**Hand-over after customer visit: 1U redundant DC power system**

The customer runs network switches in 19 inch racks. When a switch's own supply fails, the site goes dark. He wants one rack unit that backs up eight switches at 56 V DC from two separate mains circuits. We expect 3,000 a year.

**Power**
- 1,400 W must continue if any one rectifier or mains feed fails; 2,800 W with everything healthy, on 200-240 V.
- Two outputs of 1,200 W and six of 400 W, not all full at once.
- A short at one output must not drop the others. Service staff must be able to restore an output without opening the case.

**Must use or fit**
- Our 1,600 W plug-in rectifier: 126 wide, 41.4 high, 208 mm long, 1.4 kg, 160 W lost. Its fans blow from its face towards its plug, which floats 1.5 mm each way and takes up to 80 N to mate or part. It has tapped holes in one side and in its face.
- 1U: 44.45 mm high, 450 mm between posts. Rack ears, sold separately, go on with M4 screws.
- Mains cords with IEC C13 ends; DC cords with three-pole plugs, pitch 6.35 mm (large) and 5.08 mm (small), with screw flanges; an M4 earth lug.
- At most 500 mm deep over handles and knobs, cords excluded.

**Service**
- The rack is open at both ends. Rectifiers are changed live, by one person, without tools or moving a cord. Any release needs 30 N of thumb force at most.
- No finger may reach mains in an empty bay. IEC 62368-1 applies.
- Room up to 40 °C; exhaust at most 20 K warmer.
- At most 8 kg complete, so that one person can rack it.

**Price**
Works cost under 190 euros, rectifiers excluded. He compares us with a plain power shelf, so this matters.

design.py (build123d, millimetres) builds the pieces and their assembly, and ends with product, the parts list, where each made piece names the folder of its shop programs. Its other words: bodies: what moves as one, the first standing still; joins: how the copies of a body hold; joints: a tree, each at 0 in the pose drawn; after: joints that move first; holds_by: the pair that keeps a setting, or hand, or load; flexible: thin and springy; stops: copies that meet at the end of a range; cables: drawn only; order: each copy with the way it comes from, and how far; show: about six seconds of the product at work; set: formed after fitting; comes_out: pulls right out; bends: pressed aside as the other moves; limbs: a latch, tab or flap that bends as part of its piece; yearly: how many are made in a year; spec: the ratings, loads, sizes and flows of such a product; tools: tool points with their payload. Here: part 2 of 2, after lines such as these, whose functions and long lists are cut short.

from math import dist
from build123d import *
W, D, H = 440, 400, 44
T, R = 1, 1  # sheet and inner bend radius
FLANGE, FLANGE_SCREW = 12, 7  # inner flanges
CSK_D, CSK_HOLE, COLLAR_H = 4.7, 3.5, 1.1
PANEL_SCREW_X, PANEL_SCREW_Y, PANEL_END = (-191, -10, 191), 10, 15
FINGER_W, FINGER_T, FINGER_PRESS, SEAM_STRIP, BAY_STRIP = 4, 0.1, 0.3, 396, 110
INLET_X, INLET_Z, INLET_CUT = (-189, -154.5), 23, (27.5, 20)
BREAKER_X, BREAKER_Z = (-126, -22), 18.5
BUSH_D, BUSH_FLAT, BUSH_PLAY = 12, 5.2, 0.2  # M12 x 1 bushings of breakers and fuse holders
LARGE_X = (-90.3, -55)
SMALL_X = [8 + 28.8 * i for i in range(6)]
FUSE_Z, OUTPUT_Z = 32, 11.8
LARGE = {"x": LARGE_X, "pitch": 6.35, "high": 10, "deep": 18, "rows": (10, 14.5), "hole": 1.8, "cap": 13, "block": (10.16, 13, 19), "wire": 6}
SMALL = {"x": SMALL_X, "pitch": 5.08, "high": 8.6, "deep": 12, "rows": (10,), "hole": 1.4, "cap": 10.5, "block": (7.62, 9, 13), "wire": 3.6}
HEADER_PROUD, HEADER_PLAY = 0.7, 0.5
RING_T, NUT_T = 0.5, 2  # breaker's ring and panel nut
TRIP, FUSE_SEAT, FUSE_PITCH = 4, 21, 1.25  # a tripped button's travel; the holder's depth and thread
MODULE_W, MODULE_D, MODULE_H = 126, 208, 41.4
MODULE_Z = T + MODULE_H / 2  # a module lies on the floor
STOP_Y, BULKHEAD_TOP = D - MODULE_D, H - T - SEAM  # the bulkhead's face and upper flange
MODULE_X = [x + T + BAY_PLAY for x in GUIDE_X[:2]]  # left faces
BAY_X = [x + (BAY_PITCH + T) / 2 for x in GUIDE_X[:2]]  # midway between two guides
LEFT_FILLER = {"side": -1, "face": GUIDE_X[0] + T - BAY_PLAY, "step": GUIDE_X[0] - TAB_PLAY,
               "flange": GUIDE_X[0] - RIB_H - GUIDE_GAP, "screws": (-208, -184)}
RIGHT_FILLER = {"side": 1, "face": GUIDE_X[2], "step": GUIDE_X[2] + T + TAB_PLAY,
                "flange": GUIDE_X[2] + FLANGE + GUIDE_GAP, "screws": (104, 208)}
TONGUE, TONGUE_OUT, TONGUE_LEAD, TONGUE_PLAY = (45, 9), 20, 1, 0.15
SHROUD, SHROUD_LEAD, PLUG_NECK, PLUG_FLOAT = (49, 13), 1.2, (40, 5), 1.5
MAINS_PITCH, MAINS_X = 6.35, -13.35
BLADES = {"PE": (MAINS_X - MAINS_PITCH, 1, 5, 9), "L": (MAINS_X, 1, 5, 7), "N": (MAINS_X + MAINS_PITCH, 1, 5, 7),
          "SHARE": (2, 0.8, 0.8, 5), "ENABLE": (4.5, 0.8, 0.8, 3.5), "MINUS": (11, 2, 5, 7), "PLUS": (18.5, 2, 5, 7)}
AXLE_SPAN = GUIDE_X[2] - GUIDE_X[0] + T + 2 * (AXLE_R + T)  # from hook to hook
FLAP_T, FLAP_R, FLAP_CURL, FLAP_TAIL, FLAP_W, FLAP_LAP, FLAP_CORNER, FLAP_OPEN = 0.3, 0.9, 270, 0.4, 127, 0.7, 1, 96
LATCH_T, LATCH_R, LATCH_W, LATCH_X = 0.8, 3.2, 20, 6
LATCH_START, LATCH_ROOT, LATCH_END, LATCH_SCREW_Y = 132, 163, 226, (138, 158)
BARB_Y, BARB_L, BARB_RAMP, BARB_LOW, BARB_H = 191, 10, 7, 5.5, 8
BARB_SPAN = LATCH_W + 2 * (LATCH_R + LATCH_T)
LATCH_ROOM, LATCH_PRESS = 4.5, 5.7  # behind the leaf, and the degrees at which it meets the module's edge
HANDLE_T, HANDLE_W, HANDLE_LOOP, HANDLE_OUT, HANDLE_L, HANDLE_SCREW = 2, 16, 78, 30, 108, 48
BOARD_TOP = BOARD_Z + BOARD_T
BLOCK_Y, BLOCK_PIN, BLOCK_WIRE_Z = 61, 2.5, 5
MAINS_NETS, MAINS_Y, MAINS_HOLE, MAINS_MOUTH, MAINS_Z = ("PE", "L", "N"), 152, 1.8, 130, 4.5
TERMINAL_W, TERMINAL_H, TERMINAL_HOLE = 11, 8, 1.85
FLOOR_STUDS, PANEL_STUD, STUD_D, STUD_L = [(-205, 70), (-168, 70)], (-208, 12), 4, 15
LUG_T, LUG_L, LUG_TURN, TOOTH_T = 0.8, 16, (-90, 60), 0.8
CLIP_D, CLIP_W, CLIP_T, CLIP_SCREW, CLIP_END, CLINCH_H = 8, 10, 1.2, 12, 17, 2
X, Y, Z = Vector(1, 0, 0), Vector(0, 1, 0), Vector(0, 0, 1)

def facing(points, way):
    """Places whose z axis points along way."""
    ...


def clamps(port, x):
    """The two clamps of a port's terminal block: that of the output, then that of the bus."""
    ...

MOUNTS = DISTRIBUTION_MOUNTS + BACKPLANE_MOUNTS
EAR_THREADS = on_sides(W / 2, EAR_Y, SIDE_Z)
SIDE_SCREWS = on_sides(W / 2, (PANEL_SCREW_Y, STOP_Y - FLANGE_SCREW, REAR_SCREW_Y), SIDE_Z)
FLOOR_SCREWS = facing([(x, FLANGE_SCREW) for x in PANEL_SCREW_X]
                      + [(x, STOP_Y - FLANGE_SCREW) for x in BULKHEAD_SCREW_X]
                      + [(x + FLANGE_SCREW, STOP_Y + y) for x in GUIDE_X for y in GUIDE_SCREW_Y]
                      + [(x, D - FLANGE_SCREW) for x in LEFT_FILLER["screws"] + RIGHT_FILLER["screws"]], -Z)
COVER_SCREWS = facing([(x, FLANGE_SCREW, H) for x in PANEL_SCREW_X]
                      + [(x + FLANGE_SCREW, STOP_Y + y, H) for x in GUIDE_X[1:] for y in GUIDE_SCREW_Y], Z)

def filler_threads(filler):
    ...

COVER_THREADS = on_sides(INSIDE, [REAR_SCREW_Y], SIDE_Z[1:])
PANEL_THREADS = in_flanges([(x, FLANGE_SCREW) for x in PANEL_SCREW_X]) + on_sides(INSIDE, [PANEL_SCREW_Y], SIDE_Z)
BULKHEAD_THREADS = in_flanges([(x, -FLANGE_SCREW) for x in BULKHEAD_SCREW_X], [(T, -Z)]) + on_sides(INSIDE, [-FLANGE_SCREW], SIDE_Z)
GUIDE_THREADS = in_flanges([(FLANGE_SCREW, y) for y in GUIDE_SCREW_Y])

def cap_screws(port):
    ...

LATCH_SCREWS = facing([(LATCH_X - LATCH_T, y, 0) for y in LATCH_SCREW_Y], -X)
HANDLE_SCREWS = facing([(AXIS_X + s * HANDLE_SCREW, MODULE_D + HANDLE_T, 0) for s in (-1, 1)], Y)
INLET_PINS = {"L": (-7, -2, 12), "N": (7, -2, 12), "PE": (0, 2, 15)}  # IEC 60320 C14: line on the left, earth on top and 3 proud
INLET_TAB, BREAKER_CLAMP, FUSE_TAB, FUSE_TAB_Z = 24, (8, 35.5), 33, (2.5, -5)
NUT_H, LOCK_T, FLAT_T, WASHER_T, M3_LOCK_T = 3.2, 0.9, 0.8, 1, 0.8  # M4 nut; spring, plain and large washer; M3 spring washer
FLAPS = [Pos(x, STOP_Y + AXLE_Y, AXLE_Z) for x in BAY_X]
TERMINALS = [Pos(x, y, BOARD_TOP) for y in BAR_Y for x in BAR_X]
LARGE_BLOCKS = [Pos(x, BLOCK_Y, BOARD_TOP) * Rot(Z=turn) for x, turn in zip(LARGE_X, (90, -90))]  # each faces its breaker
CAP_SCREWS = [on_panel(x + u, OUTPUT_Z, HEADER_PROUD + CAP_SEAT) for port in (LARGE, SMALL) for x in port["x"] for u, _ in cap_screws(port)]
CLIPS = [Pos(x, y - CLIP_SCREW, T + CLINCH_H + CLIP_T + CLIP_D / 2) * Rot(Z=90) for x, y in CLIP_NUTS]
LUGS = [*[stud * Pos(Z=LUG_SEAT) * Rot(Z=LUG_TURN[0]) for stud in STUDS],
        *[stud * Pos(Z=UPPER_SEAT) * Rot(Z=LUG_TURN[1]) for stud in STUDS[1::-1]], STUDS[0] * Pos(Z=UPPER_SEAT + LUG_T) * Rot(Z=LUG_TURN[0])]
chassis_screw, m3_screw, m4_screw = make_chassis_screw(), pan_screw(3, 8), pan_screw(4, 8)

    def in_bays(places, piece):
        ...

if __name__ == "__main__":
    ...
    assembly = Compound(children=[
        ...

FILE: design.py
        *in_bays([p * Pos(Z=LOCK_T) for p in HANDLE_SCREWS], m4_screw),  # Handle screw
    ])


def copies(name, last, first=1):
    return [f"{name}-{i}" for i in range(first, last + 1)]


def pair(name, i):
    return copies(name, 2 * i, 2 * i - 1)


def thread(male, d, pitch, start, end):
    return {"male": male, "d": d, "pitch": pitch, "from": list(start), "to": list(end)}


def tapped(places, d, pitch, start, end):
    return [thread(False, d, pitch, (p * Pos(Z=-start)).position, (p * Pos(Z=-end)).position) for p in places]

def put(names, way, travel=50):
    return {"put": names if isinstance(names, list) else [names], "from": list(way), "travel": travel}


def wire(d, colour, *points):
    return {"d": d, "finish": f"{colour} plastic", "through": [["frame", list(p), list(way)] for p, way in points]}


def breaker_wires(x, breaker_x, block):
    """From the port's terminal block to its breaker, and back; the breaker's nearer clamp serves the output."""
    way = -block.y_axis.direction
    return [wire(LARGE["wire"], "blue", ((breaker_x + s * way.X * BREAKER_CLAMP[0], BREAKER_CLAMP[1], BREAKER_Z), Y),
                 (clamp + (0, 0, BOARD_TOP + BLOCK_WIRE_Z), way)) for s, clamp in zip((1, -1), clamps(LARGE, x))]


def fuse_wires(x):
    """The holder's side contact serves the output. Both wires loop over the terminal block."""
    wires, low = [], BOARD_TOP + BLOCK_WIRE_Z
    for z, clamp in zip(FUSE_TAB_Z[::-1], clamps(SMALL, x)):
        high = FUSE_Z + z
        wires.append(wire(SMALL["wire"], "blue", ((x, FUSE_TAB, high), Y), (clamp + (0, 8, high), Y),
                          (clamp + (0, 8 + (high - low) / 2, (high + low) / 2), -Z), (clamp + (0, 8, low), -Y), (clamp + (0, 0, low), -Y)))
    return wires


def lug_end(i, way):
    return (LUGS[i - 1] * Pos(LUG_L, 0, 2)).position, way * LUGS[i - 1].x_axis.direction


def mains_wires(i, clips, bay_lug):
    """An inlet's earth goes to its stud; from there it runs with line and neutral through the clips to their own bay."""
    starts = {net: ((INLET_X[i - 1] + x, INLET_TAB, INLET_Z + y), Y) for net, (x, y, _) in INLET_PINS.items()}
    wires = [wire(EARTH_WIRE, "green", starts["PE"], lug_end(i, -1))]
    starts["PE"] = lug_end(bay_lug, 1)
    for net, d, colour, in_clip in (("L", MAINS_WIRE, "brown", (2, 0, -0.8)), ("N", MAINS_WIRE, "blue", (-2, 0, -0.8)), ("PE", EARTH_WIRE, "green", (0, 0, 2.3))):
        crimp = (BAY_X[i - 1] + BLADES[net][0], MAINS_MOUTH + 6, BOARD_TOP + MAINS_Z)
        wires.append(wire(d, colour, starts[net], *[((clip * Pos(*in_clip)).position, X) for clip in clips], (crimp, Y)))
    return wires


def block_piece(port, rating):
    return {"bought": f"board terminal block, 2 poles, pitch {port['block'][0]}, {rating}", "material": "PA6 V0", "finish": GREEN, "grams": port["block"][2] - 8}


def strip_piece(length):
    return {"bought": f"stick-on EMI finger strip, {FINGER_W} wide, 1 high, {length} long, 20 N a metre", "material": "beryllium copper", "finish": "tin",
            "grams": length / 400, "flexible": True}


def header_piece(port, amps):
    z = OUTPUT_Z - BOARD_TOP
    return {"bought": f"pluggable header, 3 poles, pitch {port['pitch']}, {amps} A, screw flanges", "material": "PA6 V0", "finish": GREEN, "grams": amps / 4,
            "threads": tapped(facing([(x, -HEADER_PROUD, z) for x, _ in cap_screws(port)], -Y), 2, 0.4, 0, 6)}


def sheet_piece(folder, threads, finish):
    # Paint lies on the outside only: seams, countersinks, bays and earth points are bare zinc
    return {"folder": folder, "material": "galvanised steel DX51D", "finish": finish, "threads": threads}


def m3(places):
    return tapped(places, 3, 0.5, 0, T + COLLAR_H)


PAINT, GREEN = "#4b4e58 paint", "#5cc9a2 plastic"
MAINS_WIRE, EARTH_WIRE = 4, 3.4
MODULE = ("rectifier module 1600 W on 200-240 V AC (half on 100-120 V), with fuses in both lines, 56 V DC out, "
          f"two status lamps, plug with float {PLUG_FLOAT}; each fan 40 x 28 12 V 11 W 28 CFM 790 Pa")
INLET = "IEC 60320 C14 inlet, 250 V 10 A, snap-in, 1 mm panel"
BREAKER = "thermal circuit breaker 30 A 80 V DC, push to reset, screw clamps for 10 mm2"
HOLDER = "panel fuse holder 5 x 20, 10 A, screw cap"
CHASSIS_SCREW = {"bought": "countersunk chassis screw M3x4, small serrated locking head", "material": "steel", "finish": "blackened steel", "grams": 0.3,
                 "threads": [thread(True, 3, 0.5, (0, 0, -1), (0, 0, -4))]}
LOCK_WASHER = {"bought": "spring lock washer M4, DIN 127 B, 4.1 x 7.6 x 0.9", "material": "spring steel", "finish": "zinc steel", "grams": 0.2}
M3_LOCK_WASHER = {**LOCK_WASHER, "bought": "spring lock washer M3, DIN 127 B, 3.1 x 6.2 x 0.8", "grams": 0.1}
LARGE_WASHER = {"bought": "penny washer 4.3 x 14 x 1", "material": "steel", "finish": "zinc steel", "grams": 1.1}
PANEL_NUT = {"bought": "thin panel nut M12x1, hexagon 14, 2 thick, brass", "material": "brass", "finish": "nickel", "grams": 1.1,
             "threads": [thread(False, BUSH_D, 1, (0, 0, 0), (0, 0, NUT_T))]}
BAYS, BREAKERS, FUSES = (1, 2), (1, 2), range(1, len(SMALL_X) + 1)
MODULE_UNIT = {i: [f"Rectifier module-{i}", f"Module plug-{i}", *pair("Module lamp", i), *pair("Module fan", i)] for i in BAYS}
PER_SIDE, PANEL_SCREWS = len(SIDE_SCREWS) // 2, len(PANEL_SCREW_X)
PRESSED_IN_TRAY = [*copies("Standoff", len(MOUNTS)), *copies("Earth stud", 2)]
SOLDERED = [*copies("Large header", 2), *copies("Small header", 6), *copies("Large terminal block", 2), *copies("Small terminal block", 6)]

product = {
    "name": "1U redundant DC power system",
    "yearly": 3000,
    "pieces": {
        "Tray": sheet_piece("tray", tapped(EAR_THREADS, 4, 0.7, 0, T + COLLAR_H), PAINT),
        "Cover": sheet_piece("cover", m3(COVER_THREADS), PAINT),
        "Connector panel": sheet_piece("connector_panel", m3(PANEL_THREADS), PAINT),
        "Left filler": sheet_piece("left_filler", m3(filler_threads(LEFT_FILLER)), PAINT),
        "Right filler": sheet_piece("right_filler", m3(filler_threads(RIGHT_FILLER)), PAINT),
        "Bulkhead": sheet_piece("bulkhead", m3(BULKHEAD_THREADS), "zinc steel"),
        "Bay guide": sheet_piece("bay_guide", m3(GUIDE_THREADS), "zinc steel"),
        "Flap": {"folder": "flap", "material": "aluminium 5052-H32", "finish": "aluminium"},
        "Flap axle": {"folder": "flap_axle", "material": "stainless steel 304", "finish": "stainless steel", "set": True},
        "Latch": {"folder": "latch", "material": "stainless spring steel 301", "finish": "stainless steel", "flexible": True},
        "Handle": {"folder": "handle", "material": "stainless steel 304", "finish": "stainless steel"},
        "Bus bar": {"folder": "bus_bar", "material": "copper", "finish": "tin"},
        "Large cap": {"folder": "large_cap", "material": "PA6 V0", "finish": GREEN},
        "Small cap": {"folder": "small_cap", "material": "PA6 V0", "finish": GREEN},
        "Distribution board": {"folder": "distribution_board", "material": "FR4", "finish": "green plastic"},
        "Backplane": {"folder": "backplane", "material": "FR4", "finish": "green plastic"},
        "Insulator": {"folder": "insulator", "material": "PC V0", "finish": "black plastic"},
        "Label": {"folder": "label", "material": "PET", "finish": "#d2bc3c plastic"},

        "Rectifier module": {"bought": MODULE, "material": "steel", "finish": "zinc steel", "grams": 1250,
                             "threads": tapped(LATCH_SCREWS, 3, 0.5, LATCH_T, 10) + tapped(HANDLE_SCREWS, 4, 0.7, HANDLE_T, 10)},
        "Module plug": {"bought": MODULE, "material": "PBT-GF30 V0", "finish": "black plastic", "grams": 20},
        "Module lamp": {"bought": MODULE, "material": "PC V0", "finish": "green plastic", "grams": 0.1},
        "Module fan": {"bought": MODULE, "material": "PBT-GF30 V0", "finish": "black plastic", "grams": 45},

        "Blind-mate socket": {"bought": "touch-proof blind-mate power socket, right angle, press-fit, 250 V 16 A AC, 40 A DC, 2 signals",
                              "material": "PBT-GF30 V0", "finish": "black plastic", "grams": 30},
        "Mains connector": {"bought": f"latching wire-to-board connector, 3 poles, pitch {MAINS_PITCH}, 250 V 15 A, crimps with insulation grip",
                            "material": "PA6 V0", "finish": "white plastic", "grams": 6},
        "Large terminal block": block_piece(LARGE, "10 mm2, 57 A"),
        "Small terminal block": block_piece(SMALL, "4 mm2, 24 A"),
        "Large header": header_piece(LARGE, 32),
        "Small header": header_piece(SMALL, 12),
        "Power terminal": {"bought": "press-fit power terminal M4, 85 A", "material": "brass", "finish": "tin", "grams": 7,
                           "threads": [thread(False, 4, 0.7, (0, 0, TERMINAL_H), (0, 0, 0))]},
        "Inlet": {"bought": INLET, "material": "PA6 V0", "finish": "black plastic", "grams": 7},
        "Inlet pin": {"bought": INLET, "material": "brass", "finish": "nickel", "grams": 1.2},
        "Inlet earth pin": {"bought": INLET, "material": "brass", "finish": "nickel", "grams": 1.4},
        # Phenolic case with a nickel-plated brass bushing
        "Breaker": {"bought": BREAKER, "material": "bakelite", "finish": "nickel", "grams": 20, "threads": [thread(True, BUSH_D, 1, (0, 0, -T), (0, 0, 5))]},
        "Breaker button": {"bought": BREAKER, "material": "PA6 V0", "finish": "black plastic", "grams": 1},
        "Breaker ring": {"bought": "legend ring 22 x 0.5 for an M12 bushing", "material": "aluminium", "finish": "#35322f paint", "grams": 0.4},
        "Fuse holder": {"bought": HOLDER, "material": "PBT-GF30 V0", "finish": "black plastic", "grams": 5,
                        "threads": [thread(True, BUSH_D, 1, (0, 0, 0), (0, 0, -9)), thread(False, 8, FUSE_PITCH, (0, 0, 2.5), (0, 0, -6.5))]},
        "Fuse cap": {"bought": HOLDER, "material": "PBT-GF30 V0", "finish": "black plastic", "grams": 2, "threads": [thread(True, 8, FUSE_PITCH, (0, 0, 2.7), (0, 0, -5))]},
        "Fuse": {"bought": "ceramic cartridge fuse 5 x 20, 10 A 125 V DC", "material": "ceramic", "finish": "white plastic", "grams": 1},
        "Earth lug": {"bought": "crimp ring lug M4, 2.5 mm2", "material": "copper", "finish": "tin", "grams": 0.8},
        "P-clip": {"bought": f"nylon P-clip for a bundle of {CLIP_D}, band {CLIP_W} x {CLIP_T}, M4 screw", "material": "PA6", "finish": "black plastic", "grams": 0.75},
        "Seam finger strip": strip_piece(SEAM_STRIP),
        "Bay finger strip": strip_piece(BAY_STRIP),
        "Toothed washer": {"bought": "serrated lock washer M4, DIN 6798 A, 4.3 x 8", "material": "spring steel", "finish": "zinc steel", "grams": 0.15},
        "Earth screw": {"bought": "ISO7045 M4x8"},
        "Earth stud": {"bought": f"STUD M4x{STUD_L}"},
        "Panel earth stud": {"bought": f"STUD M4x{STUD_L}", "finish": PAINT},  # its flush head lies under the panel's paint
        "Earth nut": {"bought": "ISO4032 M4"},
        "Clinch nut": {"bought": "CLINCH M4"},
        "Standoff": {"bought": "STANDOFF M3x6"},
        "Clip washer": {"bought": "ISO7089 M4"},
        "Clip screw": {"bought": "ISO7045 M4x6"},
        "Board screw": {"bought": "ISO7045 M3x8"},
        "Latch screw": {"bought": "ISO7045 M3x8"},
        "Bar screw": {"bought": "ISO7045 M4x10"},
        "Handle screw": {"bought": "ISO7045 M4x8"},
        "Cap screw": {"bought": "ISO7045 M2x8"},
        "Floor screw": CHASSIS_SCREW, "Side screw": CHASSIS_SCREW, "Cover screw": CHASSIS_SCREW,
        "Earth washer": LARGE_WASHER, "Bar flat washer": LARGE_WASHER,
        "Bar washer": LOCK_WASHER, "Earth lock washer": LOCK_WASHER, "Handle washer": LOCK_WASHER,
        "Board washer": M3_LOCK_WASHER, "Latch washer": M3_LOCK_WASHER,
        "Breaker nut": PANEL_NUT, "Holder nut": PANEL_NUT,
    },
    "bodies": {
        "frame": ["Tray-1"],
        **{f"module {i}": [*MODULE_UNIT[i], f"Latch-{i}", f"Handle-{i}", *pair("Latch washer", i), *pair("Latch screw", i),
                           *pair("Handle washer", i), *pair("Handle screw", i)] for i in BAYS},
        **{f"flap {i}": [f"Flap-{i}"] for i in BAYS},
        **{f"button {i}": [f"Breaker button-{i}"] for i in BREAKERS},
        **{f"fuse {i}": [f"Fuse cap-{i}", f"Fuse-{i}"] for i in FUSES},
    },
    "joins": [
        # Standoffs, studs and nuts clinch: the sheet flows into a groove under their teeth
        *[[name, "Tray-1", "press"] for name in PRESSED_IN_TRAY + copies("Clinch nut", 4, 2)],
        *[[name, "Connector panel-1", "press"] for name in ("Clinch nut-1", "Panel earth stud-1")],
        ["Insulator-1", "Tray-1", "glue"], ["Label-1", "Cover-1", "glue"], ["Flap axle-1", "Bay guide-3", "stake"],
        *[[name, "Tray-1", "glue"] for name in copies("Seam finger strip", 2)], ["Seam finger strip-3", "Bulkhead-1", "glue"],
        *[[name, "Cover-1", "glue"] for name in copies("Bay finger strip", 2)],
        *[[name, "Connector panel-1", "snap"] for name in copies("Inlet", 2)],
        *[[name, "Distribution board-1", "solder"] for name in SOLDERED],
        *[[name, "Distribution board-1", "press"] for name in copies("Power terminal", 2)],
        *[[name, "Backplane-1", "solder"] for name in copies("Mains connector", 2)],
        *[[name, "Backplane-1", "press"] for name in copies("Blind-mate socket", 2) + copies("Power terminal", 4, 3)],
        *[[f"Fuse-{i}", f"Fuse cap-{i}", "press"] for i in FUSES],  # a sprung clip in the cap grips the cartridge
    ],
    "limbs": [{"name": f"latch {i}", "of": f"Latch-{i}", "box": [[-BARB_SPAN, LATCH_ROOT, -1], [BARB_SPAN, LATCH_END + 1, BARB_H + 1]],
               "at": [MODULE_X[i - 1] + LATCH_X, STOP_Y + LATCH_ROOT, MODULE_Z], "axis": [0, 0, -1], "range": [0, LATCH_PRESS]} for i in BAYS],
    "joints": [
        *[{"name": f"swap {i}", "type": "slide", "on": "frame", "moves": f"module {i}", "at": [BAY_X[i - 1], STOP_Y, MODULE_Z], "axis": [0, 1, 0],
           "range": [0, MODULE_D], "comes_out": True, "after": {f"latch {i}": LATCH_PRESS}, "holds_by": [f"Latch-{i}", f"Bay guide-{i}"]} for i in BAYS],
        *[{"name": f"blow {i}", "type": "hinge", "on": "frame", "moves": f"flap {i}", "at": list(FLAPS[i - 1].position), "axis": [-1, 0, 0],
           "range": [0, FLAP_OPEN], "holds_by": "load"} for i in BAYS],
        *[{"name": f"trip {i}", "type": "slide", "on": "frame", "moves": f"button {i}", "at": [BREAKER_X[i - 1], 0, BREAKER_Z], "axis": [0, -1, 0],
           "range": [0, TRIP], "holds_by": [f"Breaker button-{i}", f"Breaker-{i}"]} for i in BREAKERS],
        *[{"name": f"unscrew {i}", "type": "screw", "on": "frame", "moves": f"fuse {i}", "at": [SMALL_X[i - 1], 0, FUSE_Z], "axis": [0, -1, 0],
           "pitch": FUSE_PITCH, "range": [0, 2160], "comes_out": True} for i in FUSES],
    ],
    "stops": [{"joint": f"swap {i}", "at": 0, "between": [f"Rectifier module-{i}", "Bulkhead-1"]} for i in BAYS],
    "bends": [[f"Bay finger strip-{i}", f"Rectifier module-{i}"] for i in BAYS],
    # 2.5 mm2 wire, with double insulation on line and neutral; 8.4 mm2 (8 AWG) at the breakers.
    # The ferrules, and the locking insulated receptacles on the tabs of inlets and fuse holders, are left out
    "cables": [
        *mains_wires(1, CLIPS[:1], 5), *mains_wires(2, CLIPS[1:], 4),
        wire(EARTH_WIRE, "green", lug_end(3, 1), ((PANEL_STUD[0], 14, 36), Y), lug_end(6, -1)),  # the panel's bond
        *[w for port in zip(LARGE_X, BREAKER_X, LARGE_BLOCKS) for w in breaker_wires(*port)],
        *[w for x in SMALL_X for w in fuse_wires(x)],
    ],
    # The wires go in with their lugs and clips, and into their clamps and onto their tabs before the cover;
    # a fixture holds the bays and fillers until their floor screws are in
    "order": [
        {"put": ["Tray-1"]},
        put(PRESSED_IN_TRAY, -Z, 20), put(copies("Clinch nut", 4, 2), Z), put(["Left filler-1", "Right filler-1"], Z),
        {"group": "bays", "steps": [
            {"put": ["Bulkhead-1"]}, put(copies("Bay guide", 3), Y, 15), put(copies("Flap", 2), -Y, 20), put("Flap axle-1", -X, AXLE_SPAN + 60)]},
        put("@bays", Z), put(copies("Floor screw", len(FLOOR_SCREWS), PANEL_SCREWS + 1), -Z, 10), put("Insulator-1", Z),
        {"group": "backplane", "steps": [
            {"put": ["Backplane-1"]}, put(copies("Mains connector", 2), Z, 10), put(copies("Blind-mate socket", 2) + copies("Power terminal", 4, 3), Z, 10)]},
        {"group": "distribution", "steps": [{"put": ["Distribution board-1"]}, put(SOLDERED, Z, 10), put(copies("Power terminal", 2), Z, 10)]},
        {"put": ["@backplane"], "path": [[0, -TONGUE_OUT - FLANGE - 1, 0], [0, 0, 50]]}, put("@distribution", Z),
        *[put(copies(name, len(MOUNTS)), Z) for name in ("Board washer", "Board screw")],
        *[put(copies(name, 2), Z) for name in ("Toothed washer", "Earth lug", "Earth lock washer", "Earth nut")],
        put(copies("Earth lug", 5, 4), Z), put("Earth lug-6", Z), put(copies("Earth lock washer", 5, 4), Z), put(copies("Earth nut", 5, 4), Z),
        *[put(copies(name, len(CLIPS)), Z) for name in ("P-clip", "Clip washer", "Clip screw")],
        put(copies("Bus bar", 2), Z), *[put(copies(name, len(TERMINALS)), Z) for name in ("Bar flat washer", "Bar washer", "Bar screw")],
        {"group": "panel", "steps": [
            {"put": ["Connector panel-1"]}, put("Clinch nut-1", Y, 20), put("Panel earth stud-1", -Y, 20),
            *[put(f"{name}-3", Y, 20) for name in ("Toothed washer", "Earth lug", "Earth lock washer", "Earth nut")],
            *[put([f"Inlet-{i}", *pair("Inlet pin", i), f"Inlet earth pin-{i}"], -Y) for i in BAYS],
            *[put([f"Breaker-{i}", f"Breaker button-{i}"], Y, 30) for i in BREAKERS],
            put(copies("Breaker ring", 2), -Y), put(copies("Breaker nut", 2), -Y),
            put(copies("Fuse holder", 6), -Y), put(copies("Holder nut", 6), Y),
            *[put(name, -Y) for name in ("Earth washer-1", "Earth lock washer-6", "Earth screw-1")]]},
        put("@panel", -Y), put(copies("Floor screw", PANEL_SCREWS), -Z, 10), put(copies("Seam finger strip", 3), Z, 10),
        {"group": "cover", "steps": [{"put": ["Cover-1"]}, put(copies("Bay finger strip", 2), -Z, 10)]},
        put("@cover", Z), put(copies("Cover screw", len(COVER_SCREWS)), Z, 10),
        put(copies("Side screw", PER_SIDE), -X, 10), put(copies("Side screw", 2 * PER_SIDE, PER_SIDE + 1), X, 10),
        put("Label-1", Z, 10), put(copies("Large cap", 2) + copies("Small cap", 6), -Y, 15), put(copies("Cap screw", len(CAP_SCREWS)), -Y, 15),
        put(copies("Fuse", 6), -Y), put(copies("Fuse cap", 6), -Y),
        *[step for i in BAYS for step in (
            {"group": f"module {i}", "steps": [
                {"put": MODULE_UNIT[i]}, put(f"Latch-{i}", -X, 15), put(pair("Latch washer", i), -X, 15), put(pair("Latch screw", i), -X, 15),
                put(f"Handle-{i}", Y, 15), put(pair("Handle washer", i), Y, 15), put(pair("Handle screw", i), Y, 15)]},
            put(f"@module {i}", Y, MODULE_D + 30))],
    ],
    "show": [
        {"light": True, "seconds": 0.3}, {"move": {"trip 1": TRIP, "unscrew 1": 2160, "blow 1": 60, "blow 2": 60}, "seconds": 1},
        {"move": {"trip 1": 0, "unscrew 1": 0}, "seconds": 1},
        {"move": {"latch 2": LATCH_PRESS}, "seconds": 0.4}, {"move": {"swap 2": MODULE_D - 20, "blow 2": 0}, "seconds": 1.5},
        {"move": {"swap 2": 0}, "seconds": 1.5}, {"move": {"latch 2": 0, "blow 2": 60}, "seconds": 0.4},
    ],
    "spec": {
        # The watts are the output of both modules together: each inlet feeds one of them, with 9 A at most
        "size": [W, None, H], "grams": 7000, "volts": 230, "watts": 3200,
        "mates": [["Inlet-1", "C14"], ["Tray-1", "M4"], ["Clinch nut-1", "M4"]],
        "swap": {"pull": [0, 1, 0], "grip": "Handle-1", "release": "latch 1", "tools": False},
        "air": {"in": [0, 1, 0], "watts": 320, "rise": 15},
        "amps": {"Bus bar-1": 57, "Bus bar-2": 57},
    },
}
